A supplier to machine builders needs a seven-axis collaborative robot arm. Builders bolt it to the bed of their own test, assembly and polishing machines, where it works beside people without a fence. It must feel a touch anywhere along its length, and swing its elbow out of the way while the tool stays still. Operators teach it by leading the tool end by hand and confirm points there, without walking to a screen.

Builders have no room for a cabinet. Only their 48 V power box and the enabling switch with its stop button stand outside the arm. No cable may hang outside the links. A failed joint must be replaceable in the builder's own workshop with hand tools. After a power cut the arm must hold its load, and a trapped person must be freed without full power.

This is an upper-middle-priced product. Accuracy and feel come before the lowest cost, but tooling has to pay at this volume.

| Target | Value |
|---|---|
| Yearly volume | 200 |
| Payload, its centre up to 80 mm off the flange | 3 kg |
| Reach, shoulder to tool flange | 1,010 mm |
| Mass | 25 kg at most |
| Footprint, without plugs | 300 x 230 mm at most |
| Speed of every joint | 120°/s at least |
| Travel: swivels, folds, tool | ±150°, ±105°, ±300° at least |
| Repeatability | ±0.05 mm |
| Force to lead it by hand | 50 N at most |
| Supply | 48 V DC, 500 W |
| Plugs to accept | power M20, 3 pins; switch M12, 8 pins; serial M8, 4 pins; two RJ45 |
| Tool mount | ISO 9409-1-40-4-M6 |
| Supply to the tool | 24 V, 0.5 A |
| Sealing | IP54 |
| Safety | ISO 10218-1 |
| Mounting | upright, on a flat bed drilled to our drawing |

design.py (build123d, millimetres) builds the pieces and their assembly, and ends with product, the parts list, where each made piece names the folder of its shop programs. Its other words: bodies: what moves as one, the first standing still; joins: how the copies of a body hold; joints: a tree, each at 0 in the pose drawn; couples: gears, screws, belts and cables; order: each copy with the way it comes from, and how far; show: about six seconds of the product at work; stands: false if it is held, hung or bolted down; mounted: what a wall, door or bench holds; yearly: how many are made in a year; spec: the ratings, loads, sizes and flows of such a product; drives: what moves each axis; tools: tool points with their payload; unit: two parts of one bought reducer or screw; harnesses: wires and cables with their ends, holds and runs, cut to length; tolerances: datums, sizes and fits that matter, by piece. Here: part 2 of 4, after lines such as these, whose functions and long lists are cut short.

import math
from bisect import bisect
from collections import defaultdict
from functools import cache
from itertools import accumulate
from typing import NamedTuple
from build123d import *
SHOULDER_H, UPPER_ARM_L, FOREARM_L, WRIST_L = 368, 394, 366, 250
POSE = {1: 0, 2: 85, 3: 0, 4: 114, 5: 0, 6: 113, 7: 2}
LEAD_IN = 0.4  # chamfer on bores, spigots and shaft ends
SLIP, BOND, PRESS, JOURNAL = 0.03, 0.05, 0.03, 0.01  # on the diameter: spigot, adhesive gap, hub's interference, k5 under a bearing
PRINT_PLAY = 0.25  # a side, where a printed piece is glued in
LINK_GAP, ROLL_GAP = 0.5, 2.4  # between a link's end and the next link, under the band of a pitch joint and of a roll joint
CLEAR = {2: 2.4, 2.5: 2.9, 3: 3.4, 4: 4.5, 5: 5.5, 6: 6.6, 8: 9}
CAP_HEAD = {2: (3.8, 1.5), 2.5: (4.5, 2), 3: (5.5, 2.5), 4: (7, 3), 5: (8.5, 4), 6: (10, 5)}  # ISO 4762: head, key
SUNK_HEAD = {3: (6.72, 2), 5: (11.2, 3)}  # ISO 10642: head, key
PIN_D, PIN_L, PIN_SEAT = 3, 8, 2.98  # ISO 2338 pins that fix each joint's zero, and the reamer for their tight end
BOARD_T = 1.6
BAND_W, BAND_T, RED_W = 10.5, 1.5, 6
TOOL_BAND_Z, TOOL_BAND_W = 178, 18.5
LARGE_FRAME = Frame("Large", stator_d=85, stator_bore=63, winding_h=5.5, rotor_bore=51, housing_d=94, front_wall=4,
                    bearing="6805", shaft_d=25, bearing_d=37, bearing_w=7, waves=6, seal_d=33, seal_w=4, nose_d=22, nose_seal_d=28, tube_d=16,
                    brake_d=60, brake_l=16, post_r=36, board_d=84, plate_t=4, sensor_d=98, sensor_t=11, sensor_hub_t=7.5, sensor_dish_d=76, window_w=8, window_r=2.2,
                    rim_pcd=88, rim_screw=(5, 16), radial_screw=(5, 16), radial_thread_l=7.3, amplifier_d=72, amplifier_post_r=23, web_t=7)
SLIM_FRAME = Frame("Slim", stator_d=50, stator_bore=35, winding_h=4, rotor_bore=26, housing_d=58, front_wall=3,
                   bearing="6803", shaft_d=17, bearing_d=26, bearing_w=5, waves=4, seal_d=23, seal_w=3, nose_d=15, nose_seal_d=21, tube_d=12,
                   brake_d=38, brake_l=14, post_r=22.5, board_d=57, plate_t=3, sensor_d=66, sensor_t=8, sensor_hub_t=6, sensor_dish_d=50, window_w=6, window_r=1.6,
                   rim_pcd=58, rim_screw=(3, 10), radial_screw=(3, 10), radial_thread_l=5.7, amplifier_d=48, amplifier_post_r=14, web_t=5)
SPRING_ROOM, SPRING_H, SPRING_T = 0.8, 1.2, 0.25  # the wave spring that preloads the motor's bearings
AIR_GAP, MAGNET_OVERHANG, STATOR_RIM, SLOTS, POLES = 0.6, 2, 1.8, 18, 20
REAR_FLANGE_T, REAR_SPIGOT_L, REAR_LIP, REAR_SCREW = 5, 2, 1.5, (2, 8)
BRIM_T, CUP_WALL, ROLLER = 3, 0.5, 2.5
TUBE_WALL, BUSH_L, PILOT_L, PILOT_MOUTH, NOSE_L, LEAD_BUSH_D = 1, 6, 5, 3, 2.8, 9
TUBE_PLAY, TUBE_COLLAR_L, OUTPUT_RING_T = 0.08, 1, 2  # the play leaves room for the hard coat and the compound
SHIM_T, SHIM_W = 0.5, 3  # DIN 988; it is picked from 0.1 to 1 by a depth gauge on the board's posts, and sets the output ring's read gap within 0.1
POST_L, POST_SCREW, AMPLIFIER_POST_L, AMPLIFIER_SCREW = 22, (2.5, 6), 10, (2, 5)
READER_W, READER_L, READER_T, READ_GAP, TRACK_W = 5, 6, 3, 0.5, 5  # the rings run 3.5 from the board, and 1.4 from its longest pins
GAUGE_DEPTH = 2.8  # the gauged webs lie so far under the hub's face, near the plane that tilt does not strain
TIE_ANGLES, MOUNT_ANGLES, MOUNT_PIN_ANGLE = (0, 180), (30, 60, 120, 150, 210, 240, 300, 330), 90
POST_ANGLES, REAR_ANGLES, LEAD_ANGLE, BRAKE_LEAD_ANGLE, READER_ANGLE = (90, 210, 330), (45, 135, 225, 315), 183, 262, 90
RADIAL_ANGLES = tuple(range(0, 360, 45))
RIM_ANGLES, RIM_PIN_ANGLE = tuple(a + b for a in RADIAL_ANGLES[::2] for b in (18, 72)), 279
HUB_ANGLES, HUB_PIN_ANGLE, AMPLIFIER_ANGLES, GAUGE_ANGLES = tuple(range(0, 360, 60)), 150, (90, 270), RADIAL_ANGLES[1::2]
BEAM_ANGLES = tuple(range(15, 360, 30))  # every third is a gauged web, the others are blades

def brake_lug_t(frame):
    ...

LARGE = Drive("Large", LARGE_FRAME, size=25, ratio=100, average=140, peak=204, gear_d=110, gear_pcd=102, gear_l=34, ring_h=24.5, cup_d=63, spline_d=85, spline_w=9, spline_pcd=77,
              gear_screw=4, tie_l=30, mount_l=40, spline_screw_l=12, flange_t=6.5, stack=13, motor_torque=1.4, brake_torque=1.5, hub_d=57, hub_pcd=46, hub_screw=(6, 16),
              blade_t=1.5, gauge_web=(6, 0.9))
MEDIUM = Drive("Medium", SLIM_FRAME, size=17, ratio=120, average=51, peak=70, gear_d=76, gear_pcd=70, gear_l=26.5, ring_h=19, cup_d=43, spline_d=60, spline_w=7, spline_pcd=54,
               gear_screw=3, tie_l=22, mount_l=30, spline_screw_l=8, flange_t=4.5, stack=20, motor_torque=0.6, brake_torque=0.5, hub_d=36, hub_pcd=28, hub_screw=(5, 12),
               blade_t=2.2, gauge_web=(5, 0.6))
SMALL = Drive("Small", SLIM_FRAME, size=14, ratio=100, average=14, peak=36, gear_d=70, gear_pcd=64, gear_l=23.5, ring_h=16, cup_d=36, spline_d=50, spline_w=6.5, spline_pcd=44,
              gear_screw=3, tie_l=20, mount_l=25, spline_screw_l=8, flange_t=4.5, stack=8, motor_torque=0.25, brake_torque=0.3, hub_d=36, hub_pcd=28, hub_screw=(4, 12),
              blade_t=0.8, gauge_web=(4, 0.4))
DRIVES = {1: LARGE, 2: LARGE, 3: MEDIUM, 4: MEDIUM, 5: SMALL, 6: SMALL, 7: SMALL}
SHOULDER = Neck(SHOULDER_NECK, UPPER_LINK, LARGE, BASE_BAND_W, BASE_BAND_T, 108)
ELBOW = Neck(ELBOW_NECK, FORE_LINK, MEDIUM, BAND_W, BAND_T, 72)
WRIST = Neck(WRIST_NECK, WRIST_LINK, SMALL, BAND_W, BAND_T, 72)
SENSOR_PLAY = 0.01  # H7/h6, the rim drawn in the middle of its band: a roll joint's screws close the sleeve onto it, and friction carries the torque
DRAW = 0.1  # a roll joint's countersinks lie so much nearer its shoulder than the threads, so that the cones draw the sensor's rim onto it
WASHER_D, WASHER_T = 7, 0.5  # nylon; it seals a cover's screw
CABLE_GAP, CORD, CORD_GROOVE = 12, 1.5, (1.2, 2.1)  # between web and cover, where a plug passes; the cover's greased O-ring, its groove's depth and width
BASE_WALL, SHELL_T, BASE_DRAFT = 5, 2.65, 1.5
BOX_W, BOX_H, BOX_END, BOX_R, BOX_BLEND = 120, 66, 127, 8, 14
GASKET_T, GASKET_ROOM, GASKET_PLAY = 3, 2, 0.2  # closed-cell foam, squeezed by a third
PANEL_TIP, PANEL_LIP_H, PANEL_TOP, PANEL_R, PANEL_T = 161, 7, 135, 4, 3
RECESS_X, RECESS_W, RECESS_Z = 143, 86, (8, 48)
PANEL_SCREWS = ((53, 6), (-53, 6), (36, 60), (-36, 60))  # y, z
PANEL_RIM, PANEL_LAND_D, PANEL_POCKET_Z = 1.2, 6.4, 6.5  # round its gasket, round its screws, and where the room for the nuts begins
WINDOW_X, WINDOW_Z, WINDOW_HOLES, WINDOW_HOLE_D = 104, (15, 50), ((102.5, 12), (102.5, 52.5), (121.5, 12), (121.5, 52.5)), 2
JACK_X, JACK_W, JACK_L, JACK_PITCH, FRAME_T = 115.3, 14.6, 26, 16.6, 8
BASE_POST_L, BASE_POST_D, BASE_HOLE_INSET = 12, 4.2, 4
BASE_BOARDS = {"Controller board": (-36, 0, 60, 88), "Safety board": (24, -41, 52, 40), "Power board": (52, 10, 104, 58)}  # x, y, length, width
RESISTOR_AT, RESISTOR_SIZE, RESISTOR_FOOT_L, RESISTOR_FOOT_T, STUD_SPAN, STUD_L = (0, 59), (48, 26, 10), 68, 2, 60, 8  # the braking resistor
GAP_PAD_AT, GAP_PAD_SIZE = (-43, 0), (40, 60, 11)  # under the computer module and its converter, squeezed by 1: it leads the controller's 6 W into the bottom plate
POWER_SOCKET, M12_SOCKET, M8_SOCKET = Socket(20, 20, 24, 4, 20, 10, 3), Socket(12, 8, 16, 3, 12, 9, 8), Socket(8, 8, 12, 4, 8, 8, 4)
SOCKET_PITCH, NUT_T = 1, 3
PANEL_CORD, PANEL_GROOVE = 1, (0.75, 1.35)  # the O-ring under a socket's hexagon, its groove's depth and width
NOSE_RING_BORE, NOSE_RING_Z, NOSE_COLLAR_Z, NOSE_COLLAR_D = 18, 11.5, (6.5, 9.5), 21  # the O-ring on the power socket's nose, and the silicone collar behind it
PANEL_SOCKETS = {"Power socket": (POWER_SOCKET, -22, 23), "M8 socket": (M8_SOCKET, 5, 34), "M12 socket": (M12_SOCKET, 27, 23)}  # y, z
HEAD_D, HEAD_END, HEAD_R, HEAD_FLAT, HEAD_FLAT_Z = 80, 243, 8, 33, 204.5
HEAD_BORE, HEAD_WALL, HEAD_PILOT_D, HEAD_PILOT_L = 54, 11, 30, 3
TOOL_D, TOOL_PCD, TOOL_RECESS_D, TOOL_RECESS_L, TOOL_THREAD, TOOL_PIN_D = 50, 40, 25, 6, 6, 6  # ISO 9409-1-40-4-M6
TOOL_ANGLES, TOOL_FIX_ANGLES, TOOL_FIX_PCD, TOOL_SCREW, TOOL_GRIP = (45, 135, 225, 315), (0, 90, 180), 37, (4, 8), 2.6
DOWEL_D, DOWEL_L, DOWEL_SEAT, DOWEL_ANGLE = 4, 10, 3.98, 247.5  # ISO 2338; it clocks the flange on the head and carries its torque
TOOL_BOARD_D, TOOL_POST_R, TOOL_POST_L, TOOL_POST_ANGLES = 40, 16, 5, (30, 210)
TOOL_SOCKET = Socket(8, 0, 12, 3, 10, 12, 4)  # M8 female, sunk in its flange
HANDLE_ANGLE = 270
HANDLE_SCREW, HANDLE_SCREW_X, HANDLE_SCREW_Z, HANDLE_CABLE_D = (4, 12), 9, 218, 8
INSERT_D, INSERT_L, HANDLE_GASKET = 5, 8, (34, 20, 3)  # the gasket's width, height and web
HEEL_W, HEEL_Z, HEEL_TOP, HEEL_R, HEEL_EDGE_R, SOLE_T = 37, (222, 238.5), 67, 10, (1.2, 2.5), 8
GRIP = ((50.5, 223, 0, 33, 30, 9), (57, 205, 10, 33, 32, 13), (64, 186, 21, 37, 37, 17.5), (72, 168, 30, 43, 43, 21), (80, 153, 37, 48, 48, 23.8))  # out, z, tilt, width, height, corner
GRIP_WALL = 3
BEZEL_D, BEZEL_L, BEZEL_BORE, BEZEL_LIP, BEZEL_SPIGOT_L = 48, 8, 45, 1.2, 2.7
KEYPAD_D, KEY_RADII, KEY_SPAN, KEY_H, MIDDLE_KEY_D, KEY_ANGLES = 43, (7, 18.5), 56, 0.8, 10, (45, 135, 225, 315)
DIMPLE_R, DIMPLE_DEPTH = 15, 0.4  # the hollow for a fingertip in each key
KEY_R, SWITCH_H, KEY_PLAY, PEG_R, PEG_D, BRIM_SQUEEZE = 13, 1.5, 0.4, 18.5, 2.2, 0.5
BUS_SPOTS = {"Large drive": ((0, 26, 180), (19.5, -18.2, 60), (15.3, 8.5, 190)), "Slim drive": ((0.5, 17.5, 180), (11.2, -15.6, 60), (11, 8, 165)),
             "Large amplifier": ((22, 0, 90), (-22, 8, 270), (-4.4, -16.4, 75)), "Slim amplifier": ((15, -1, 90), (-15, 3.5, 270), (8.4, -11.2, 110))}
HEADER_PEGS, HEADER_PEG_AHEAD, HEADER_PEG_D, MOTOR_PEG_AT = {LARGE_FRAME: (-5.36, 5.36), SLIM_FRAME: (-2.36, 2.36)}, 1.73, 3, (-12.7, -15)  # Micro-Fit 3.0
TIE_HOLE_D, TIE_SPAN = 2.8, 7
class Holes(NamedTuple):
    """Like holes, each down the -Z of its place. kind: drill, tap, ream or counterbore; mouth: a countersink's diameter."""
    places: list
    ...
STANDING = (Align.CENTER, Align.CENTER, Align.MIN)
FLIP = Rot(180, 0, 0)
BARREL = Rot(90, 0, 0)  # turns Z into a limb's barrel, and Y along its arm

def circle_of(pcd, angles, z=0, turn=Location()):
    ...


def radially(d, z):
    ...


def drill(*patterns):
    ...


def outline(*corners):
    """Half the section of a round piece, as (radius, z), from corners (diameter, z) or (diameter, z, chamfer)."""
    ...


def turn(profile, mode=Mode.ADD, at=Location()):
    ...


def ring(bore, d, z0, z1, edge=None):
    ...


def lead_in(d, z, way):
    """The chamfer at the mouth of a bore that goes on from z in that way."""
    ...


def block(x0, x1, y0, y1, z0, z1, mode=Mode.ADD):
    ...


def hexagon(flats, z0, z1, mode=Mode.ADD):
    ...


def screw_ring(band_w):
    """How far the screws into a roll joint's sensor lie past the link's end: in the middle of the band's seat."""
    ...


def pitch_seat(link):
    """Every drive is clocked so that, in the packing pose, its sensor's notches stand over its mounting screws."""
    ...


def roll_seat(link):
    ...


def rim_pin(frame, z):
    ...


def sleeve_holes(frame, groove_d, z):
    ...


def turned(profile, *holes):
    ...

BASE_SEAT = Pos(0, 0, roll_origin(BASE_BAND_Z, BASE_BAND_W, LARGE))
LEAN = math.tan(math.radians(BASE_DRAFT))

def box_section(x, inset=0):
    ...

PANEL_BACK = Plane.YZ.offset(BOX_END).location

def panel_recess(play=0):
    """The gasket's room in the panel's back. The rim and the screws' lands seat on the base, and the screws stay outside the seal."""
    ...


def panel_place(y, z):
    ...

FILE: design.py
def make_connector_panel():
    with BuildPart() as panel:
        extrude(box_section(BOX_END), PANEL_TIP - BOX_END)
        with BuildSketch(Plane.XZ) as side:
            Polygon((BOX_END, 0), (PANEL_TIP, 0), (PANEL_TIP, PANEL_LIP_H), (PANEL_TIP - (PANEL_TIP - PANEL_TOP) * 1.1, PANEL_LIP_H + (BOX_H - PANEL_LIP_H) * 1.1), (BOX_END, 2 * BOX_H), align=None)
        extrude(amount=BOX_W, both=True, mode=Mode.INTERSECT)
        slope = max(panel.faces().filter_by(lambda f: f.normal_at().X > 0.5), key=lambda f: f.area)
        fillet([e for e in slope.edges() if e.center().Z > PANEL_LIP_H + 1] + list(panel.faces().sort_by(Axis.X)[-1].edges().filter_by(lambda e: abs(e.center().Y) > 1)), PANEL_R)
        with BuildSketch(Plane.YZ.offset(RECESS_X)):
            with Locations((0, sum(RECESS_Z) / 2)):
                RectangleRounded(RECESS_W, RECESS_Z[1] - RECESS_Z[0], PANEL_R)
        extrude(amount=PANEL_TIP - RECESS_X, mode=Mode.SUBTRACT)
        block(BOX_END, RECESS_X - PANEL_T, -RECESS_W / 2 - PANEL_T, RECESS_W / 2 + PANEL_T, PANEL_POCKET_Z, RECESS_Z[1], Mode.SUBTRACT)
        extrude(panel_recess().moved(PANEL_BACK), GASKET_ROOM, mode=Mode.SUBTRACT)
        for socket, y, z in PANEL_SOCKETS.values():
            drill(Holes([panel_place(y, z)], socket.thread + 0.4, PANEL_T))
        with Locations(*[Pos(PANEL_TIP, y, z) * Rot(0, 90, 0) for y, z in PANEL_SCREWS]):
            CounterBoreHole(CLEAR[3] / 2, CAP_HEAD[3][0] / 2 + 0.3, PANEL_TIP - BOX_END - 5)
    return panel.part


JACK_FACE = Pos(JACK_X, 2 - BOX_W / 2, sum(WINDOW_Z) / 2) * BARREL  # the frame's face, looking out of the box's side


def make_jack_frame():
    left, right, half = WINDOW_X - JACK_X + PRINT_PLAY, BOX_END - JACK_X, (WINDOW_Z[1] - WINDOW_Z[0]) / 2 - PRINT_PLAY
    with BuildPart() as frame:
        block(left, right, -half, half, -FRAME_T, 0)
        chamfer(frame.edges().filter_by(Axis.Z).group_by(Axis.X)[0], 1.2)
        block(left - 2, right, -half - 2, half + 2, -FRAME_T, 2 - BASE_WALL - WINDOW_Z[1] * LEAN - 0.1)  # the brim behind the wall
        with GridLocations(0, JACK_PITCH, 1, 2):
            Box(JACK_W + 2 * PRINT_PLAY, JACK_W + 2 * PRINT_PLAY, 4 * FRAME_T, mode=Mode.SUBTRACT)
    return frame.part


# ================================================================ tool head
HEAD_START = TOOL_BAND_Z + ROLL_GAP
HEAD_FLOOR = TOOL_BAND_Z + screw_ring(TOOL_BAND_W) + SLIM_FRAME.sensor_t / 2
HEAD_PROFILE = outline((SLIM_FRAME.sensor_d, HEAD_START, LEAD_IN), (HEAD_D - 2 * BAND_T, HEAD_START, LEAD_IN), (HEAD_D - 2 * BAND_T, TOOL_BAND_Z + TOOL_BAND_W),
                       (HEAD_D, TOOL_BAND_Z + TOOL_BAND_W), (HEAD_D, HEAD_END), (0, HEAD_END), (0, HEAD_END - HEAD_WALL),
                       (HEAD_BORE, HEAD_END - HEAD_WALL), (HEAD_BORE, HEAD_FLOOR), (SLIM_FRAME.sensor_d, HEAD_FLOOR))
HEAD_FRONT_HOLES = [Holes(circle_of(TOOL_FIX_PCD, TOOL_FIX_ANGLES, HEAD_END), TOOL_SCREW[0], 6.5, "tap", False),
                    Holes(circle_of(TOOL_PCD, [DOWEL_ANGLE], HEAD_END), DOWEL_SEAT, DOWEL_L / 2 + 1, "ream", False)]
HEAD_PIN_HOLE = Holes([rim_pin(SLIM_FRAME, HEAD_FLOOR) * FLIP], PIN_D + SLIP, PIN_L / 2 + 1, "ream", False)
TOOL_POST_HOLES = Holes(circle_of(2 * TOOL_POST_R, TOOL_POST_ANGLES, HEAD_END - HEAD_WALL, FLIP), AMPLIFIER_SCREW[0], 4, "tap", False)
HEAD_SLEEVE_HOLES = sleeve_holes(SLIM_FRAME, HEAD_D - 2 * BAND_T, HEAD_FLOOR - SLIM_FRAME.sensor_t / 2 + DRAW)
del HEAD_SLEEVE_HOLES.places[RADIAL_ANGLES.index(HANDLE_ANGLE)]  # no key reaches under the handle
SOLE = Pos(0, -HEAD_FLAT, HANDLE_SCREW_Z) * BARREL
HANDLE_SCREWS = [SOLE * Pos(s * HANDLE_SCREW_X, 0, 0) for s in (1, -1)]
TOOL_SOCKETS = [Pos(s * HANDLE_SCREW_X, HEAD_FLAT, HANDLE_SCREW_Z) * Rot(-90, 0, 0) for s in (1, -1)]  # the handle's screws go in through their holes
HANDLE_GRIP = HEAD_FLAT - HEAD_BORE / 2
HEAD_SIDE_HOLES = [Holes(HANDLE_SCREWS, CLEAR[HANDLE_SCREW[0]], 10), Holes([SOLE], HANDLE_CABLE_D, 10), Holes(TOOL_SOCKETS, TOOL_SOCKET.thread, 11, "tap")]
HANDLE_SEATS = Holes([p * Pos(0, 0, -HANDLE_GRIP - 5) * FLIP for p in HANDLE_SCREWS], CAP_HEAD[HANDLE_SCREW[0]][0] + 1, 5, "counterbore", False)
PILOT_DEPTH = HEAD_PILOT_L + 0.5


def make_tool_head():
    with BuildPart() as head:
        turn(HEAD_PROFILE)
        fillet(head.edges().group_by(Axis.Z)[-1].filter_by(GeomType.CIRCLE).sort_by(SortBy.RADIUS)[-1], HEAD_R)
        block(-HEAD_D, HEAD_D, -HEAD_D, -HEAD_FLAT, HEAD_FLAT_Z, HEAD_END, Mode.SUBTRACT)
        block(-HEAD_D, HEAD_D, HEAD_FLAT, HEAD_D, HEAD_FLAT_Z, HEAD_END, Mode.SUBTRACT)  # for the tool sockets
        turn(ring(0, HEAD_PILOT_D, HEAD_END - PILOT_DEPTH, HEAD_END), Mode.SUBTRACT)
        turn(lead_in(HEAD_PILOT_D, HEAD_END, -1), Mode.SUBTRACT)
        drill(*HEAD_FRONT_HOLES, HEAD_PIN_HOLE, TOOL_POST_HOLES, HEAD_SLEEVE_HOLES, *HEAD_SIDE_HOLES, HANDLE_SEATS)
    return head.part


TOOL_T = WRIST_L - HEAD_END
TOOL_PROFILE = outline((0, -HEAD_PILOT_L), (HEAD_PILOT_D - SLIP, -HEAD_PILOT_L, LEAD_IN), (HEAD_PILOT_D - SLIP, 0), (TOOL_D, 0, LEAD_IN), (TOOL_D, TOOL_T, 1),
                       (TOOL_RECESS_D, TOOL_T, LEAD_IN), (TOOL_RECESS_D, TOOL_T - TOOL_RECESS_L), (0, TOOL_T - TOOL_RECESS_L))
TOOL_FRONT_HOLES = [Holes(circle_of(TOOL_PCD, TOOL_ANGLES, TOOL_T), TOOL_THREAD, TOOL_T, "tap"), Holes(circle_of(TOOL_PCD, [HANDLE_ANGLE], TOOL_T), TOOL_PIN_D, TOOL_T, "ream"),
                    Holes(circle_of(TOOL_FIX_PCD, TOOL_FIX_ANGLES, TOOL_T), CLEAR[TOOL_SCREW[0]], TOOL_T), Holes(circle_of(TOOL_PCD, [DOWEL_ANGLE], TOOL_T), DOWEL_D + SLIP, TOOL_T, "ream"),
                    Holes(circle_of(TOOL_FIX_PCD, TOOL_FIX_ANGLES, TOOL_T), CAP_HEAD[TOOL_SCREW[0]][0] + 1, TOOL_T - TOOL_GRIP, "counterbore", False)]


def make_tool_flange():
    return turned(TOOL_PROFILE, *TOOL_FRONT_HOLES)


def grip_place(row):
    """A section of the grip; its Z looks toward the keypad."""
    return Pos(0, -row[0], row[1]) * Rot(180 - row[2], 0, 0)


def grip_sections(rows, wall=0):
    faces = []
    for row in rows:
        with BuildSketch(Plane(grip_place(row))) as section:
            RectangleRounded(row[3] - 2 * wall, row[4] - 2 * wall, row[5] - wall)
        faces.append(section.sketch.face())
    return faces


KEYPAD_SEAT = grip_place(GRIP[-1])


def handle_groove(play=0):
    width, height, web = HANDLE_GASKET
    with BuildSketch() as groove:
        RectangleRounded(width + 2 * play, height + 2 * play, 2 * web + play)
        RectangleRounded(width - 2 * (web + play), height - 2 * (web + play), web - play, mode=Mode.SUBTRACT)
    return groove.sketch


def make_handle_gasket():
    with BuildPart() as gasket:
        extrude(handle_groove(), GASKET_T)
    return gasket.part


def make_handle():
    with BuildPart() as handle:
        with BuildSketch(Plane.XY.offset(HEEL_Z[0])) as heel:
            with Locations((0, -HEAD_FLAT)):
                Rectangle(HEEL_W, HEEL_TOP - HEAD_FLAT, align=(Align.CENTER, Align.MAX))
            fillet(heel.vertices().group_by(Axis.Y)[0], HEEL_R)
        extrude(amount=HEEL_Z[1] - HEEL_Z[0])
        for end, radius in zip((0, -1), HEEL_EDGE_R):
            fillet([e for e in handle.edges().group_by(Axis.Z)[end] if e.center().Y < -HEAD_FLAT - 1], radius)
        with BuildSketch(Plane.XY.offset(HEAD_FLAT_Z + 0.2)) as sole:
            with Locations((0, -HEAD_FLAT)):
                Rectangle(HEEL_W, SOLE_T, align=(Align.CENTER, Align.MAX))
            fillet(sole.vertices().group_by(Axis.Y)[0], HEEL_EDGE_R[0])
        extrude(amount=sum(HEEL_Z) / 2 - HEAD_FLAT_Z)
        loft(grip_sections(GRIP))
        loft(grip_sections(GRIP, GRIP_WALL), mode=Mode.SUBTRACT)
        turn(ring(BEZEL_BORE - 6, BEZEL_BORE - 2 * PRINT_PLAY, -2, BEZEL_SPIGOT_L), at=KEYPAD_SEAT)
        for place in HANDLE_SCREWS:  # bosses round the inserts
            turn(ring(0, 2 * INSERT_D, 0, INSERT_L + 3), at=place)
        extrude(handle_groove(GASKET_PLAY).moved(SOLE), GASKET_ROOM, mode=Mode.SUBTRACT)
        drill(Holes([SOLE * FLIP], HANDLE_CABLE_D - 0.5, 2 * SOLE_T), Holes([p * FLIP for p in HANDLE_SCREWS], INSERT_D, INSERT_L + 2))
    return handle.part


def make_keypad_bezel():
    with BuildPart() as bezel:
        turn(outline((BEZEL_BORE, 0), (BEZEL_D, 0, 0.4), (BEZEL_D, BEZEL_L), (KEYPAD_D, BEZEL_L), (KEYPAD_D, BEZEL_L - BEZEL_LIP), (BEZEL_BORE, BEZEL_L - BEZEL_LIP)))
        fillet(bezel.edges().group_by(Axis.Z)[-1].filter_by(GeomType.CIRCLE).sort_by(SortBy.RADIUS)[-1], 1.8)
    return bezel.part


KEYPAD_H = BEZEL_L - BEZEL_SPIGOT_L - BOARD_T


def make_keypad():
    brim = KEYPAD_H - BEZEL_LIP
    with BuildPart() as keypad:
        turn(outline((0, brim), (KEYPAD_D - 2, brim), (KEYPAD_D - 2, 0), (BEZEL_BORE - 0.2, 0), (BEZEL_BORE - 0.2, brim + BRIM_SQUEEZE), (KEYPAD_D, brim + BRIM_SQUEEZE), (KEYPAD_D, KEYPAD_H), (0, KEYPAD_H)))
        with BuildSketch(Plane.XY.offset(KEYPAD_H)) as keys:
            with PolarLocations(1, len(KEY_ANGLES), KEY_ANGLES[0]):
                Polygon((0, 0), *[(KEYPAD_D, s * KEYPAD_D * math.tan(math.radians(KEY_SPAN / 2))) for s in (-1, 1)], align=None)
            Circle(KEY_RADII[1], mode=Mode.INTERSECT)
            Circle(KEY_RADII[0], mode=Mode.SUBTRACT)
            fillet(keys.vertices(), 1.5)
            Circle(MIDDLE_KEY_D / 2)
        extrude(amount=KEY_H)
        with Locations((0, 0, KEYPAD_H + KEY_H - DIMPLE_DEPTH + DIMPLE_R)):
            with Locations((0, 0, 0), *circle_of(2 * KEY_R, KEY_ANGLES)):
                Sphere(DIMPLE_R, -90, -70, align=None, mode=Mode.SUBTRACT)
        with Locations(Pos(0, 0, SWITCH_H + KEY_PLAY), *circle_of(2 * KEY_R, KEY_ANGLES, SWITCH_H + KEY_PLAY)):  # pips over the switches
            Cylinder(1.5, brim - SWITCH_H, align=STANDING)
        with Locations(*circle_of(2 * PEG_R, (0, 180), -BOARD_T)):  # pegs that clock it on its board
            Cylinder(PEG_D / 2, brim + BOARD_T, align=STANDING)
    return keypad.part


# ================================================================ the drives' made pieces
def housing_profile(drive):
    f = drive.frame
    bearing_top = f.bearing_w - f.front_wall
    nose = bearing_top + f.seal_w + 2
    return outline((f.stator_d + BOND, drive.housing_end, LEAD_IN), (f.housing_d - SLIP, drive.housing_end, LEAD_IN), (f.housing_d - SLIP, -drive.flange_t),
                   (drive.gear_d, -drive.flange_t, LEAD_IN), (drive.gear_d, 0, LEAD_IN), (drive.spline_d - SLIP, 0), (drive.spline_d - SLIP, BRIM_T / 2, LEAD_IN),
                   (f.bearing_d + 5, BRIM_T / 2), (f.bearing_d + 5, nose, LEAD_IN), (f.shaft_d + 2, nose), (f.shaft_d + 2, nose - 1), (f.seal_d, nose - 1), (f.seal_d, bearing_top + SPRING_ROOM, 0.2),
                   (f.bearing_d + SLIP, bearing_top + SPRING_ROOM), (f.bearing_d + SLIP, -f.front_wall, LEAD_IN), (f.stator_d - STATOR_RIM, -f.front_wall), (f.stator_d - STATOR_RIM, drive.stack_top), (f.stator_d + BOND, drive.stack_top))


def rear_screws(frame, z):
    return circle_of((frame.stator_d + frame.housing_d) / 2, REAR_ANGLES, z, FLIP)


def housing_holes(drive):
    """From the front, and from the rear."""
    front = [Holes(circle_of(drive.gear_pcd, angles), d, drive.flange_t, kind)
             for angles, d, kind in ((MOUNT_ANGLES, CLEAR[drive.gear_screw], "drill"), (TIE_ANGLES, drive.gear_screw, "tap"), ([MOUNT_PIN_ANGLE], PIN_D + SLIP, "ream"))]
    return front, [Holes(rear_screws(drive.frame, drive.housing_end), REAR_SCREW[0], 6, "tap", False)]


def housing(drive):
    front, rear = housing_holes(drive)
    return turned(housing_profile(drive), *front, *rear)

def shaft_seats(drive):
    """The ground seats, (diameter, from, to): encoder ring, brake hub, rear bearing, rotor, front bearing, seal (the bearing slips over it), wave generator, output seal."""
    f, rear, cam, nose = drive.frame, drive.rear_face + REAR_LIP, drive.gear_l - drive.spline_w, drive.gear_l - 1.5
    hub, journal, front = f.shaft_d - 1 + PRESS, f.shaft_d + JOURNAL, f.bearing_w - f.front_wall
    return [(f.shaft_d - 1 - SLIP, drive.shaft_end, drive.rear_face - f.brake_l), (hub, drive.rear_face - f.brake_l, rear - 0.5), (journal, rear - 0.5, rear + f.bearing_w),
            (f.rotor_bore - SLIP, drive.stack_top - drive.stack - MAGNET_OVERHANG, drive.stack_top + MAGNET_OVERHANG),
            (journal, -f.front_wall, front), (f.shaft_d - SLIP, front, cam), (hub, cam, nose), (f.nose_d - SLIP, nose, nose + NOSE_L)]


def shaft_profile(drive, stock=0):
    f = drive.frame
    tail, hub, rear, rotor, front, seal, cam, nose = [(d + 2 * stock, a, b) for d, a, b in shaft_seats(drive)]
    shoulder, collar = f.shaft_d + 2.5, f.rotor_bore + 3
    end = [(hub[0], tail[1], 0.3 + stock)] if stock else [(tail[0], tail[1], 0.3), (tail[0], tail[2]), (hub[0], hub[1])]  # these two steps are only ground
    track = [(front[0], seal[2], 0.2 + stock / 2)] if stock else [(front[0], front[2]), (seal[0], seal[1]), (seal[0], seal[2], 0.2)]
    return outline((f.tube_d + 2, tail[1], 0.2), *end, (hub[0], hub[2]), (rear[0], rear[1], 0.2 + stock / 2), (rear[0], rear[2]), (shoulder, rear[2]), (shoulder, rotor[1]),
                   (rotor[0], rotor[1], LEAD_IN + stock), (rotor[0], rotor[2]), (collar, rotor[2]), (collar, rotor[2] + 1.5), (shoulder, rotor[2] + 1.5), (shoulder, front[1]),
                   (front[0], front[1]), *track, (cam[0], cam[1]), (cam[0], cam[2] - 0.5 - stock), (nose[0], nose[1] - stock), (nose[0], nose[2], 0.3 + stock),
                   (f.tube_d + 1, nose[2], 0.2), (f.tube_d + 1, tail[1] + BUSH_L), (f.tube_d + 2, tail[1] + BUSH_L))


def motor_shaft(drive):
    return turned(shaft_profile(drive))


def rear_flange_profile(f):
    step, boss = REAR_FLANGE_T - REAR_SPIGOT_L, REAR_LIP + f.bearing_w + 0.5
    return outline((f.bearing_d - 3, 0, 0.3), (f.housing_d - 0.2, 0, 0.2), (f.housing_d - 0.2, step), (f.stator_d, step), (f.stator_d, REAR_FLANGE_T, LEAD_IN), (f.bearing_d + 5, REAR_FLANGE_T),
                   (f.bearing_d + 5, boss, LEAD_IN), (f.bearing_d + SLIP, boss, LEAD_IN), (f.bearing_d + SLIP, REAR_LIP), (f.bearing_d - 3, REAR_LIP))


def lead_r(f):
    """Where the motor's leads leave the windings."""
    return (f.stator_d + f.stator_bore) / 4


def rear_flange_holes(f):
    return [Holes(rear_screws(f, 0), CLEAR[REAR_SCREW[0]], REAR_FLANGE_T - REAR_SPIGOT_L), Holes(circle_of(2 * f.post_r, POST_ANGLES, 0, FLIP), POST_SCREW[0], REAR_FLANGE_T, "tap"),
            Holes(circle_of(2 * lead_r(f) + 3, [LEAD_ANGLE], 0, FLIP), LEAD_BUSH_D, REAR_FLANGE_T)]


def rear_flange(f):
    return turned(rear_flange_profile(f), *rear_flange_holes(f))


def output_flange_profile(drive):
    f, seat = drive.frame, drive.sensor_z - drive.gear_l
    stop = seat + PILOT_L - PILOT_MOUTH
    pilot, way, root = f.tube_d + 6 - SLIP, f.tube_d - 2 * TUBE_WALL, drive.spline_pcd - CAP_HEAD[drive.gear_screw][0] - 1.5  # the hub spreads out to the screws' heads
    return outline((f.tube_d, f.seal_w - 1, LEAD_IN), (f.nose_seal_d, f.seal_w - 1), (f.nose_seal_d, -1, 0.3),
                   (drive.cup_d + 0.2 - SLIP, -1, 0.3), (drive.cup_d + 0.2 - SLIP, 0), (drive.spline_d, 0), (drive.spline_d, f.plate_t, 0.3), (root, f.plate_t),
                   (drive.hub_d, seat), (pilot, seat), (pilot, seat + PILOT_L, LEAD_IN), (way, seat + PILOT_L, 2), (way, stop), (f.tube_d, stop))


def output_flange_holes(drive):
    seat = drive.sensor_z - drive.gear_l
    return [Holes(circle_of(drive.spline_pcd, RADIAL_ANGLES, drive.frame.plate_t), CLEAR[drive.gear_screw], drive.frame.plate_t),
            Holes(circle_of(drive.hub_pcd, HUB_ANGLES, seat), drive.hub_screw[0], seat + 1, "tap"), Holes(circle_of(drive.hub_pcd, [HUB_PIN_ANGLE], seat), PIN_SEAT, seat + 1, "ream")]


def output_flange(drive):
    return turned(output_flange_profile(drive), *output_flange_holes(drive))


def tube_profile(drive):
    """Turned all over. The collar squares the output encoder ring on its shim, and the far end bottoms in the output flange."""
    size, length, seat = drive.frame.tube_d, drive.sensor_z + PILOT_L - PILOT_MOUTH - drive.track_z, OUTPUT_RING_T + SHIM_T
    d, bore, collar = size - TUBE_PLAY, size - 2 * TUBE_WALL, seat + TUBE_COLLAR_L
    return outline((bore, 0, LEAD_IN), (d, 0, 0.2), (d, seat), (size + 3, seat), (size + 3, collar), (d, collar), (d, length, 0.2), (bore, length, LEAD_IN))


def cable_tube(drive):
    return turned(tube_profile(drive))


def sensor_profile(f, stock=0):
    rim = f.sensor_d - SENSOR_PLAY + 2 * stock
    return outline((f.tube_d + 6, 0, LEAD_IN), (rim, 0, LEAD_IN + stock), (rim, f.sensor_t, LEAD_IN + stock), (f.sensor_dish_d, f.sensor_t, LEAD_IN),
                   (f.sensor_dish_d, f.sensor_hub_t), (f.tube_d + 6, f.sensor_hub_t, LEAD_IN))


def sensor_holes(drive):
    """Along the axis, and round the rim. A pitch joint uses the threads in the rim's face, a roll joint those in its edge."""
    f = drive.frame
    return [Holes(circle_of(drive.hub_pcd, HUB_ANGLES, f.sensor_hub_t), CLEAR[drive.hub_screw[0]], f.sensor_hub_t),
            Holes(circle_of(drive.hub_pcd, [HUB_PIN_ANGLE], f.sensor_hub_t), PIN_D + SLIP, f.sensor_hub_t, "ream"),
            Holes(circle_of(f.rim_pcd, RIM_ANGLES, f.sensor_t), f.rim_screw[0], f.sensor_t, "tap"), Holes([rim_pin(f, f.sensor_t)], PIN_SEAT, f.sensor_t, "ream"),
            Holes(circle_of(2 * f.amplifier_post_r, AMPLIFIER_ANGLES, f.sensor_hub_t), AMPLIFIER_SCREW[0], f.sensor_hub_t, "tap")], \
        [Holes(radially(f.sensor_d, f.sensor_t / 2), f.radial_screw[0], f.radial_thread_l, "tap", False)]


def beam_r(f):
    return (f.sensor_dish_d - 1 - f.window_w) / 2


def window_radii(f):
    return beam_r(f) - f.window_w / 2, beam_r(f) + f.window_w / 2


def beams(drive):
    """Angle and width of each blade and web."""
    return [(angle, drive.gauge_web[0] if angle in GAUGE_ANGLES else drive.blade_t) for angle in BEAM_ANGLES]


def blades(drive):
    return [beam for beam in beams(drive) if beam[0] not in GAUGE_ANGLES]


def windows(f, between):
    inner, outer = window_radii(f)
    with BuildSketch() as openings:
        Circle(outer)
        Circle(inner, mode=Mode.SUBTRACT)
        for angle, width in between:
            with Locations(*circle_of(2 * beam_r(f), [angle])):
                Rectangle(2 * f.window_w, width, mode=Mode.SUBTRACT)
        fillet([v for v in openings.vertices() if abs(v.Y) > 1], f.window_r)
    return openings.sketch


def web_levels(drive):
    top = drive.frame.sensor_hub_t - GAUGE_DEPTH
    return top - drive.gauge_web[1], top


def notch_w(drive):
    """The notches in the rim let the heads of the drive's mounting screws in. To take a drive out, a key reaches them past the rim at any angle of the joint
    (on the small drive a ball-ended one, leaning 12 to 18 degrees), and they stay in the gear, backed out of the link."""
    return CAP_HEAD[drive.gear_screw][0] + 1


def torque_sensor(drive):
    """Of bar tempered to 35 HRC, which yields at 900 MPa. Rated torque strains the gauges by 490, 310 and 300 millionths (large, medium, small), and the gear's peak gives
    0.8 to 1.9 mV/V, at under 580 MPa. The arm's whole tilt shows in a single gauge as a third of rated torque at most, and cancels in the bridge."""
    f, (axial, radial), (under, over) = drive.frame, sensor_holes(drive), web_levels(drive)
    with BuildPart() as sensor:
        turn(sensor_profile(f))
        extrude(windows(f, beams(drive)), f.sensor_t, mode=Mode.SUBTRACT)
        extrude(windows(f, blades(drive)), under, mode=Mode.SUBTRACT)
        extrude(windows(f, blades(drive)).moved(Pos(0, 0, over)), GAUGE_DEPTH, mode=Mode.SUBTRACT)
        with BuildSketch():
            with Locations(*circle_of(drive.gear_pcd + notch_w(drive), MOUNT_ANGLES)):
                SlotCenterToCenter(notch_w(drive), notch_w(drive))
        extrude(amount=f.sensor_t, mode=Mode.SUBTRACT)
        drill(*axial, *radial)
    return sensor.part


# ================================================================ bare boards
def round_board(d, bore, posts, screw, *holes):
    with BuildPart() as board:
        with BuildSketch():
            Circle(d / 2)
            if bore:
                Circle(bore / 2, mode=Mode.SUBTRACT)
        extrude(amount=BOARD_T)
        drill(Holes([p * Pos(0, 0, BOARD_T) for p in posts], screw + 0.2, BOARD_T), *holes)
    return board.part


def board_bore(f):
    return f.tube_d + 1


def drive_board_shape(f):
    return f.board_d, board_bore(f), circle_of(2 * f.post_r, [-a for a in POST_ANGLES]), POST_SCREW[0]


def amplifier_shape(f):
    return f.amplifier_d, board_bore(f), circle_of(2 * f.amplifier_post_r, AMPLIFIER_ANGLES), AMPLIFIER_SCREW[0]


TOOL_BOARD_SHAPE = TOOL_BOARD_D, 0, circle_of(2 * TOOL_POST_R, [-a for a in TOOL_POST_ANGLES]), AMPLIFIER_SCREW[0]
KEYPAD_BOARD_SHAPE = BEZEL_BORE - 0.4, 0, circle_of(2 * PEG_R, (0, 180)), 2


def lead_hole(f):
    return Holes(circle_of(2 * f.post_r + 1, [-LEAD_ANGLE], BOARD_T), 7, BOARD_T)


def bus_places(f, kind):
    return [Pos(x, y, BOARD_T) * Rot(0, 0, heading) for x, y, heading in BUS_SPOTS[f"{f.name} {kind}"]]


def peg_holes(f, kind):
    pegs = [place * Pos(HEADER_PEG_AHEAD, aside) for place in bus_places(f, kind)[:2] for aside in HEADER_PEGS[f]]
    return Holes(pegs + [Pos(*MOTOR_PEG_AT, BOARD_T)] * (f is SLIM_FRAME and kind == "drive"), HEADER_PEG_D, BOARD_T)


def tie_holes(f, kind):
    return Holes([bus_places(f, kind)[2] * Pos(0, s * TIE_SPAN / 2) for s in (1, -1)], TIE_HOLE_D, BOARD_T)


def drive_board(f):
    return round_board(*drive_board_shape(f), lead_hole(f), peg_holes(f, "drive"), tie_holes(f, "drive"))


def amplifier_board(f):
    return round_board(*amplifier_shape(f), peg_holes(f, "amplifier"), tie_holes(f, "amplifier"))


def make_tool_board():
    return round_board(*TOOL_BOARD_SHAPE)


def make_keypad_board():
    return round_board(*KEYPAD_BOARD_SHAPE)


def base_board(name):
    length, width = BASE_BOARDS[name][2:]
    with BuildPart() as board:
        with BuildSketch():
            Rectangle(length, width)
            with GridLocations(length - 2 * BASE_HOLE_INSET, width - 2 * BASE_HOLE_INSET, 2, 2):
                Circle(1.6, mode=Mode.SUBTRACT)
        extrude(amount=BOARD_T)
    return board.part


def make_controller_board():
    return base_board("Controller board")


def make_safety_board():
    return base_board("Safety board")


def make_power_board():
    return base_board("Power board")


# ================================================================ the drives' bought units
def gear_holes(drive):
    return Holes(circle_of(drive.gear_pcd, TIE_ANGLES + MOUNT_ANGLES, drive.ring_h), CLEAR[drive.gear_screw], drive.ring_h)


def flexspline(drive):
    bore, sheet = drive.cup_d - 2 * CUP_WALL, BRIM_T - 2 * CUP_WALL
    return turned(outline((drive.spline_d, 0), (drive.gear_d, 0), (drive.gear_d, BRIM_T), (drive.spline_d + 1, BRIM_T), (drive.spline_d + 1, sheet + CUP_WALL), (drive.cup_d, sheet + CUP_WALL),
                          (drive.cup_d, drive.gear_l - 1.5), (bore, drive.gear_l - 1.5), (bore, sheet), (drive.spline_d, sheet)), gear_holes(drive))


def raceway(drive, play):
    d, middle = drive.spline_d - 3 + play, (BRIM_T + drive.ring_h) / 2
    return (d, middle - ROLLER), (d + 2 * ROLLER, middle), (d, middle + ROLLER)


def crossed_roller_outer_ring(drive):
    race = raceway(drive, 0.1)
    return turned(outline((race[0][0], BRIM_T), (drive.gear_d, BRIM_T), (drive.gear_d, drive.ring_h, 0.2), (race[0][0], drive.ring_h), *race[::-1]), gear_holes(drive))


def crossed_roller_inner_ring(drive):
    race, top = raceway(drive, 0), drive.gear_l - drive.spline_w
    return turned(outline((drive.cup_d + 2, BRIM_T + 0.5), (race[0][0], BRIM_T + 0.5), *race, (race[0][0], top), (drive.cup_d + 2, top)))


def spline_threads(drive):
    return Holes(circle_of(drive.spline_pcd, RADIAL_ANGLES, drive.gear_l), drive.gear_screw, drive.spline_w, "tap")


def circular_spline(drive):
    return turned(ring(drive.cup_d + 0.2, drive.spline_d, drive.gear_l - drive.spline_w, drive.gear_l), spline_threads(drive))


def wave_generator(drive):
    return turned(ring(drive.frame.shaft_d - 1, drive.cup_d - 2 * CUP_WALL - 0.1, drive.gear_l - drive.spline_w, drive.gear_l - 1.5, 0.2))


def stator(drive):
    f = drive.frame
    with BuildPart() as stack:
        with BuildSketch(Plane.XY.offset(drive.stack_top)):
            Circle(f.stator_d / 2)
            Circle(f.stator_bore / 2, mode=Mode.SUBTRACT)
            with PolarLocations(f.stator_bore / 2, SLOTS):
                Rectangle(2.4, 1.2, mode=Mode.SUBTRACT)  # slot mouths between the teeth
        extrude(amount=-drive.stack)
    return stack.part


def windings(drive):
    f = drive.frame
    with BuildPart() as coils:
        for z in (drive.stack_top, drive.winding_end):
            turn(ring(f.stator_bore + 2.6, f.stator_d - 2 * STATOR_RIM, z, z + f.winding_h, 1))
    return coils.part


def rotor(drive):
    f = drive.frame
    with BuildPart() as magnets:
        with BuildSketch(Plane.XY.offset(drive.stack_top + MAGNET_OVERHANG)):
            Circle(f.stator_bore / 2 - AIR_GAP)
            Circle(f.rotor_bore / 2, mode=Mode.SUBTRACT)
            with PolarLocations(f.stator_bore / 2 - AIR_GAP, POLES):
                Rectangle(4, 0.5, mode=Mode.SUBTRACT)  # between the magnets
        extrude(amount=-drive.stack - 2 * MAGNET_OVERHANG)
    return magnets.part


def bearing_inner_ring(f):
    return turned(ring(f.shaft_d, f.shaft_d + 0.32 * (f.bearing_d - f.shaft_d), 0, f.bearing_w))


def bearing_outer_ring(f):
    bore = f.shaft_d + 0.32 * (f.bearing_d - f.shaft_d) + 0.4
    return turned(outline((bore, 0), (f.bearing_d, 0, 0.3), (f.bearing_d, f.bearing_w, 0.3), (bore, f.bearing_w)))


def wave_spring(f):
    swing, rims = (SPRING_H - SPRING_T) / 2, []
    for d in (f.seal_d - 1, f.bearing_d - 0.3):
        points = [Vector(d / 2, 0, swing * math.cos(math.radians(f.waves * a))).rotate(Axis.Z, a) for a in range(0, 360, 60 // f.waves)]
        rims.append(Edge.make_spline(points, periodic=True))
    with BuildPart() as spring:
        add(Solid.extrude(Face.make_surface_from_curves(*rims), (0, 0, SPRING_T)))
    return spring.part


def make_lead_bush():
    return turned(ring(LEAD_BUSH_D - 1.4, LEAD_BUSH_D - BOND, 0, REAR_FLANGE_T - REAR_SPIGOT_L, 0.2))


def board_bush(f):
    """It keeps the twisting wires off the edge of a board's bore."""
    return turned(ring(board_bore(f) - 1.6, board_bore(f) - BOND, 0, BOARD_T + 0.4, 0.3))


def lip_seal(shaft, d, w):
    case, lip = d + 0.2, shaft - 0.1  # its rubber is sold oversize
    return turned(outline((shaft + 1, 0), (case, 0), (case, w, 0.3), (d - 2, w), (d - 2, 1), (shaft + 2.4, 1), (shaft + 1.4, w - 0.5), (lip, w - 0.5), (lip, w - 1.2)))


def shaft_seal(f):
    return lip_seal(f.shaft_d, f.seal_d, f.seal_w)


def output_seal(f):
    """It keeps the gear's grease out of the hollow shaft."""
    return lip_seal(f.nose_d, f.nose_seal_d, f.seal_w)


def tail_bush(f):
    """It is shut in between the motor shaft's shoulder and the cable tube's collar."""
    return turned(ring(f.tube_d + 0.1, f.tube_d + 2 + 2 * PRESS, 0, BUSH_L, 0.2))


def brake(f):
    coil, lug_t = 6 - f.brake_l, brake_lug_t(f)
    with BuildPart() as body:
        turn(outline((f.shaft_d + 2, coil), (f.brake_d - 4, coil), (f.brake_d - 4, coil - 3), (f.shaft_d + 2, coil - 3), (f.shaft_d + 2, -f.brake_l), (f.brake_d, -f.brake_l, LEAD_IN),
                     (f.brake_d, 0), (f.bearing_d - 3 - SLIP, 0), (f.bearing_d - 3 - SLIP, 1), (f.shaft_d + 2, 1)))
        with BuildSketch():
            with Locations(*circle_of(2 * f.post_r - 6, POST_ANGLES)):
                SlotCenterToCenter(6, 6)
            Circle(f.brake_d / 2 - 1, mode=Mode.SUBTRACT)
        extrude(amount=-lug_t)
        drill(Holes(circle_of(2 * f.post_r, POST_ANGLES), CLEAR[POST_SCREW[0]], lug_t))
    return body.part


def brake_disc(f):
    coil, hub = 6 - f.brake_l, f.shaft_d + 1.4
    return turned(outline((f.shaft_d - 1, -f.brake_l), (hub, -f.brake_l), (hub, coil - 2.85), (f.brake_d - 5, coil - 2.85), (f.brake_d - 5, coil - 0.15), (hub, coil - 0.15), (hub, 1), (f.shaft_d - 1, 1)))


def track_radii(f):
    """The middles of the output ring's track and of the motor ring's."""
    inner = f.tube_d / 2 + 1 + TRACK_W / 2
    return inner, inner + TRACK_W + 0.7


def motor_encoder_ring(f):
    face, r, bore = READER_T + READ_GAP - brake_lug_t(f) - POST_L, track_radii(f)[1], f.shaft_d - 1
    return turned(outline((bore, face + 3), (2 * r - TRACK_W, face + 3), (2 * r - TRACK_W, face), (2 * r + TRACK_W, face), (2 * r + TRACK_W, -f.brake_l - 1),
                          (f.shaft_d + 1.4, -f.brake_l - 1), (f.shaft_d + 1.4, -f.brake_l), (bore, -f.brake_l)))


def output_encoder_ring(f):
    return turned(ring(f.tube_d, 2 * track_radii(f)[0] + TRACK_W, 0, OUTPUT_RING_T))


def encoder_shim(f):
    return turned(ring(f.tube_d, f.tube_d + 2 * SHIM_W, 0, SHIM_T))


def reader_spots(f):
    """Radius and angle. Two heads face each other across the output ring: in their mean, the tube's run-out and its play in the bush cancel.
    The motor's ring is absolute too, so the bridge takes up the load before the brake opens."""
    output, motor = track_radii(f)
    return {"OUT": (output, READER_ANGLE), "MOTOR": (motor, READER_ANGLE), "OPPOSITE": (output, READER_ANGLE + 180)}


def make_encoder_reader():
    with BuildPart() as reader:
        Box(READER_W, READER_L, READER_T, align=STANDING)
    return reader.part


def make_strain_gauge():
    with BuildPart() as gauge:
        block(-2, 2, -1.5, 1.5, 0, 0.3)
        block(-2, -1.7, -1.5, 1.5, 0, GAUGE_DEPTH + AMPLIFIER_POST_L)  # its ribbon, up to the amplifier
    return gauge.part


# ================================================================ standard parts
def cap_screw(d, length):
    head, key = CAP_HEAD[d]
    with BuildPart() as screw:
        turn(outline((0, -length), (d, -length, d / 10), (d, 0), (head, 0), (head, d, d / 10), (0, d)))
        hexagon(key, 0.45 * d, d, Mode.SUBTRACT)
    return screw.part


def sunk_screw(d, length):
    head, key = SUNK_HEAD[d]
    with BuildPart() as screw:
        turn(outline((0, -length), (d, -length, d / 10), (d, (d - head) / 2), (head, 0), (0, 0)))
        hexagon(key, -0.44 * d, 0, Mode.SUBTRACT)
    return screw.part


def standoff(d, flats, length, stud):
    with BuildPart() as post:
        hexagon(flats, 0, length)
        turn(outline((0, -stud), (d, -stud, d / 10), (d, 0), (0, 0)))
        drill(Holes([Pos(0, 0, length)], d, min(2.5 * d, length - 1)))
    return post.part


def make_base_post():
    return turned(ring(0, BASE_POST_D, 0, BASE_POST_L), Holes([Pos(0, 0, BASE_POST_L)], 3, 5))


def make_clinch_stud():
    return turned(outline((0, 0), (3, 0), (3, STUD_L, 0.3), (0, STUD_L)))


def make_sealing_washer():
    return turned(ring(3.2, WASHER_D, 0, WASHER_T))


def make_pin():
    return turned(ring(0, PIN_D, 0, PIN_L, 0.3))


def make_dowel():
    return turned(ring(0, DOWEL_D, 0, DOWEL_L, 0.4))


def make_nut():
    with BuildPart() as nut:
        turn(ring(3, 6.4, 0, 2.4))
        chamfer(nut.edges().filter_by(GeomType.CIRCLE).group_by(SortBy.RADIUS)[-1], 0.4)
        hexagon(5.5, 0, 2.4, Mode.INTERSECT)
    return nut.part


def make_braking_resistor():
    length, width, height = RESISTOR_SIZE
    with BuildPart() as resistor:
        Box(length, width, height, align=STANDING)
        chamfer(resistor.edges().filter_by(Axis.X).group_by(Axis.Z)[-1], 2)
        Box(RESISTOR_FOOT_L, width, RESISTOR_FOOT_T, align=STANDING)
        drill(Holes(circle_of(STUD_SPAN, (0, 180), RESISTOR_FOOT_T), CLEAR[3], RESISTOR_FOOT_T))
    return resistor.part


def make_gap_pad():
    with BuildPart() as pad:
        Box(*GAP_PAD_SIZE, align=STANDING)
    return pad.part


def make_insert():
    return turned(ring(HANDLE_SCREW[0], INSERT_D, -INSERT_L, 0))


def o_ring(bore, cord=CORD):
    with BuildPart() as seal:
        Torus((bore + cord) / 2, cord / 2)
    return seal.part


def round_socket(s):
    tip = s.hex_t + s.nose_l
    with BuildPart() as socket:
        turn(outline((0, -s.thread_l), (s.thread, -s.thread_l, LEAD_IN), (s.thread, 0), (s.nose_d, s.hex_t), (s.nose_d, tip, LEAD_IN), (0.8 * s.nose_d, tip), (0.8 * s.nose_d, tip - 6), (0, tip - 6)))
        hexagon(s.flats, 0, s.hex_t)
        turn(ring(s.thread, s.thread + 2 * PANEL_GROOVE[1], 0, PANEL_GROOVE[0]), Mode.SUBTRACT)
        for k in range(1, int(s.nose_l / 3)):  # the coupling thread's turns
            turn(ring(s.nose_d - 0.7, s.nose_d + 1, tip - 1.5 * k - 0.5, tip - 1.5 * k), Mode.SUBTRACT)
        with Locations((0, 0, tip - 6)):
            with PolarLocations(0.22 * s.nose_d, s.pins):
                Cylinder(s.nose_d / 20, 5, align=STANDING)
    return socket.part


def make_power_socket():
    with BuildPart() as socket:
        add(round_socket(POWER_SOCKET))
        turn(ring(NOSE_RING_BORE, POWER_SOCKET.flats, NOSE_RING_Z - CORD_GROOVE[1] / 2, NOSE_RING_Z + CORD_GROOVE[1] / 2), Mode.SUBTRACT)
        turn(ring(NOSE_RING_BORE, POWER_SOCKET.flats, *NOSE_COLLAR_Z), Mode.SUBTRACT)
    return socket.part


def make_power_socket_collar():
    return turned(ring(NOSE_RING_BORE - 0.2, NOSE_COLLAR_D, *NOSE_COLLAR_Z, 0.3))


def make_tool_socket():
    """M8, A-coded, to IEC 61076-2-104."""
    s = TOOL_SOCKET
    with BuildPart() as socket:
        turn(outline((0, -s.thread_l), (s.thread, -s.thread_l, LEAD_IN), (s.thread, 0), (s.flats + 1, 0), (s.flats + 1, s.hex_t, LEAD_IN), (0, s.hex_t)))
        hexagon(s.flats, -s.thread_l, s.hex_t, Mode.INTERSECT)
        turn(ring(5.4, s.nose_d, s.hex_t - 7, s.hex_t), Mode.SUBTRACT)
        drill(Holes(circle_of(3.5, range(45, 360, 90), s.hex_t), 1, 6))
    return socket.part


def panel_nut(s):
    with BuildPart() as nut:
        hexagon(s.flats, 0, NUT_T)
        drill(Holes([Pos(0, 0, NUT_T)], s.thread, NUT_T))
    return nut.part


def make_network_jack():
    """8P8C to IEC 60603-7, its latch toward +Y."""
    with BuildPart() as jack:
        block(-JACK_W / 2, JACK_W / 2, -JACK_W / 2, JACK_W / 2, -JACK_L, 0)
        block(-JACK_W / 2 - 1, JACK_W / 2 + 1, -JACK_W / 2, JACK_W / 2, -FRAME_T - 2, -FRAME_T)
        for half, top in ((5.9, 3), (3.2, 4.7), (2, 6.2)):
            block(-half, half, -3.9, top, -14, 0, Mode.SUBTRACT)
        with Locations((0, -3.4, -8)):
            with GridLocations(1.02, 0, 8, 1):
                Box(0.45, 1, 12)
    return jack.part


# ================================================================ the drives' made pieces by size
def make_large_housing():
    return housing(LARGE)


def make_medium_housing():
    return housing(MEDIUM)


def make_small_housing():
    return housing(SMALL)


def make_large_motor_shaft():
    return motor_shaft(LARGE)


def make_medium_motor_shaft():
    return motor_shaft(MEDIUM)


def make_small_motor_shaft():
    return motor_shaft(SMALL)


def make_large_output_flange():
    return output_flange(LARGE)


def make_medium_output_flange():
    return output_flange(MEDIUM)


def make_small_output_flange():
    return output_flange(SMALL)


def make_large_cable_tube():
    return cable_tube(LARGE)


def make_medium_cable_tube():
    return cable_tube(MEDIUM)


def make_small_cable_tube():
    return cable_tube(SMALL)


def make_large_torque_sensor():
    return torque_sensor(LARGE)


def make_medium_torque_sensor():
    return torque_sensor(MEDIUM)


def make_small_torque_sensor():
    return torque_sensor(SMALL)


def make_large_rear_flange():
    return rear_flange(LARGE_FRAME)


def make_slim_rear_flange():
    return rear_flange(SLIM_FRAME)


def make_large_drive_board():
    return drive_board(LARGE_FRAME)


def make_slim_drive_board():
    return drive_board(SLIM_FRAME)


def make_large_amplifier_board():
    return amplifier_board(LARGE_FRAME)


def make_slim_amplifier_board():
    return amplifier_board(SLIM_FRAME)


# ================================================================ where each copy stands, what it moves with, and when it goes in
BASE_AT = Rot(0, 0, 90)
SHOULDER_AT = BASE_AT * Rot(0, 0, POSE[1]) * Pos(0, 0, SHOULDER_H)
UPPER_ARM_AT = SHOULDER_AT * Rot(0, POSE[2], 0)
ELBOW_AT = UPPER_ARM_AT * Rot(0, 0, POSE[3]) * Pos(0, 0, UPPER_ARM_L)
FOREARM_AT = ELBOW_AT * Rot(0, POSE[4], 0)
WRIST_AT = FOREARM_AT * Rot(0, 0, POSE[5]) * Pos(0, 0, FOREARM_L)
WRIST_BODY_AT = WRIST_AT * Rot(0, POSE[6], 0)
HEAD_AT = WRIST_BODY_AT * Rot(0, 0, POSE[7])
HERE = Location()
BODY_NAMES = ("base", "shoulder neck", "upper arm", "elbow neck", "forearm", "wrist neck", "wrist body", "tool head")
PITCH_JOINTS = {2: ("Shoulder", SHOULDER, SHOULDER_AT * FLIP, UPPER_ARM_AT), 4: ("Elbow", ELBOW, ELBOW_AT * FLIP, FOREARM_AT), 6: ("Wrist", WRIST, WRIST_AT * FLIP, WRIST_BODY_AT)}
STATOR_AT, OUTPUT_AT = {1: BASE_AT * BASE_SEAT}, {1: BASE_AT * BASE_SEAT * Rot(0, 0, POSE[1])}
for axis, (_, neck, neck_at, link_at) in PITCH_JOINTS.items():
    STATOR_AT[axis], OUTPUT_AT[axis] = link_at * pitch_seat(neck.link), neck_at * BARREL * Pos(0, 0, -neck.link.sunk)
    STATOR_AT[axis + 1] = OUTPUT_AT[axis + 1] = link_at * roll_seat(neck.link)
PLACES, BODIES, JOINS, GROUPS, COPY = defaultdict(list), defaultdict(list), [], [], {}
UP, DOWN = (0, 0, 1), (0, 0, -1)


def spot(at, *point):
    return [round(v, 3) for v in (at * Pos(*point)).position]


def way(at, direction):
    return [round(v, 6) for v in (at * Pos(*direction)).position - at.position]


def put(piece, body, at, places=(HERE,)):
    """Sets copies of a piece in a body, and gives their names."""
    names = [f"{piece}-{len(PLACES[piece]) + k + 1}" for k in range(len(places))]
    PLACES[piece] += [at * place for place in places]
    BODIES[body] += names
    return names


def fit(copies, at, direction=UP, travel=40):
    return {"put": copies, "from": way(at, direction), "travel": travel}


def fasten(piece, body, at, places):
    """Screws, posts or pins that go in side by side, each down its own Z."""
    return fit(put(piece, body, at, places), at * places[0], UP, 45)


def stretch(copies):
    return {"put": copies, "in_place": "opened"}  # bands and O-rings stay closed: they are stretched on, a band from where it was parked before its joint was closed


def aside(name, first, *steps):
    GROUPS.append({"group": name, "steps": [{"put": first}, *steps]})
    return ["@" + name]


def join(how, host, *copies):
    JOINS.extend([copy, host[0], how] for copy in copies)


def cap(d, length):
    return f"Screw M{d}x{length}"


def sunk(d, length):
    return f"Countersunk screw M{d}x{length}"


def sides(axis):
    """The bodies of a drive's housing, rotor and output. A pitch drive rides in the link that it moves."""
    before, after = BODY_NAMES[axis - 1:axis + 1]
    return (before, f"rotor {axis}", after) if axis % 2 else (after, f"rotor {axis}", before)


def amplifier_z(drive):
    return drive.sensor_z + drive.frame.sensor_hub_t + AMPLIFIER_POST_L

def fit_sensor(axis):
    """The steps that give a drive its torque sensor."""
    drive, at, output = DRIVES[axis], OUTPUT_AT[axis], sides(axis)[2]
    f = drive.frame
    hub_face = drive.sensor_z + f.sensor_hub_t
    hub_pin = fasten("Pin", output, at, circle_of(drive.hub_pcd, [HUB_PIN_ANGLE], drive.sensor_z - PIN_L / 2))
    zero_pin = fasten("Pin", output, at, [rim_pin(f, drive.sensor_face - PIN_L / 2)])
    sensor = put(f"{drive.name} torque sensor", output, at * Pos(0, 0, drive.sensor_z))
    gauges = put("Strain gauge", output, at, circle_of(2 * beam_r(f), GAUGE_ANGLES, hub_face - GAUGE_DEPTH))
    amplifier = put(f"{f.name} amplifier board", output, at * Pos(0, 0, amplifier_z(drive)))
    liner = put(f"{f.name} board bush", output, at * Pos(0, 0, amplifier_z(drive)))
    join("press", [COPY[axis, "output flange"]], *hub_pin["put"])
    join("press", sensor, *zero_pin["put"])
    join("glue", amplifier, *liner)
    join("glue", sensor, *gauges)
    join("solder", amplifier, *gauges)  # the ribbons are longer, and are soldered before the board is lowered onto its posts
    steps = [hub_pin, fit(aside(f"torque sensor {axis}", sensor, zero_pin, fit(gauges, at)), at),
             fasten("Short post", output, at, circle_of(2 * f.amplifier_post_r, AMPLIFIER_ANGLES, hub_face)),
             fasten(cap(*drive.hub_screw), output, at, circle_of(drive.hub_pcd, HUB_ANGLES, hub_face)), fit(aside(f"amplifier board {axis}", amplifier, fit(liner, at)), at),
             fasten(cap(*AMPLIFIER_SCREW), output, at, circle_of(2 * f.amplifier_post_r, AMPLIFIER_ANGLES, amplifier_z(drive) + BOARD_T))]
    COPY[axis, "amplifier board"], COPY[axis, "last screw"] = amplifier[0], steps[-1]["put"][-1]
    return steps
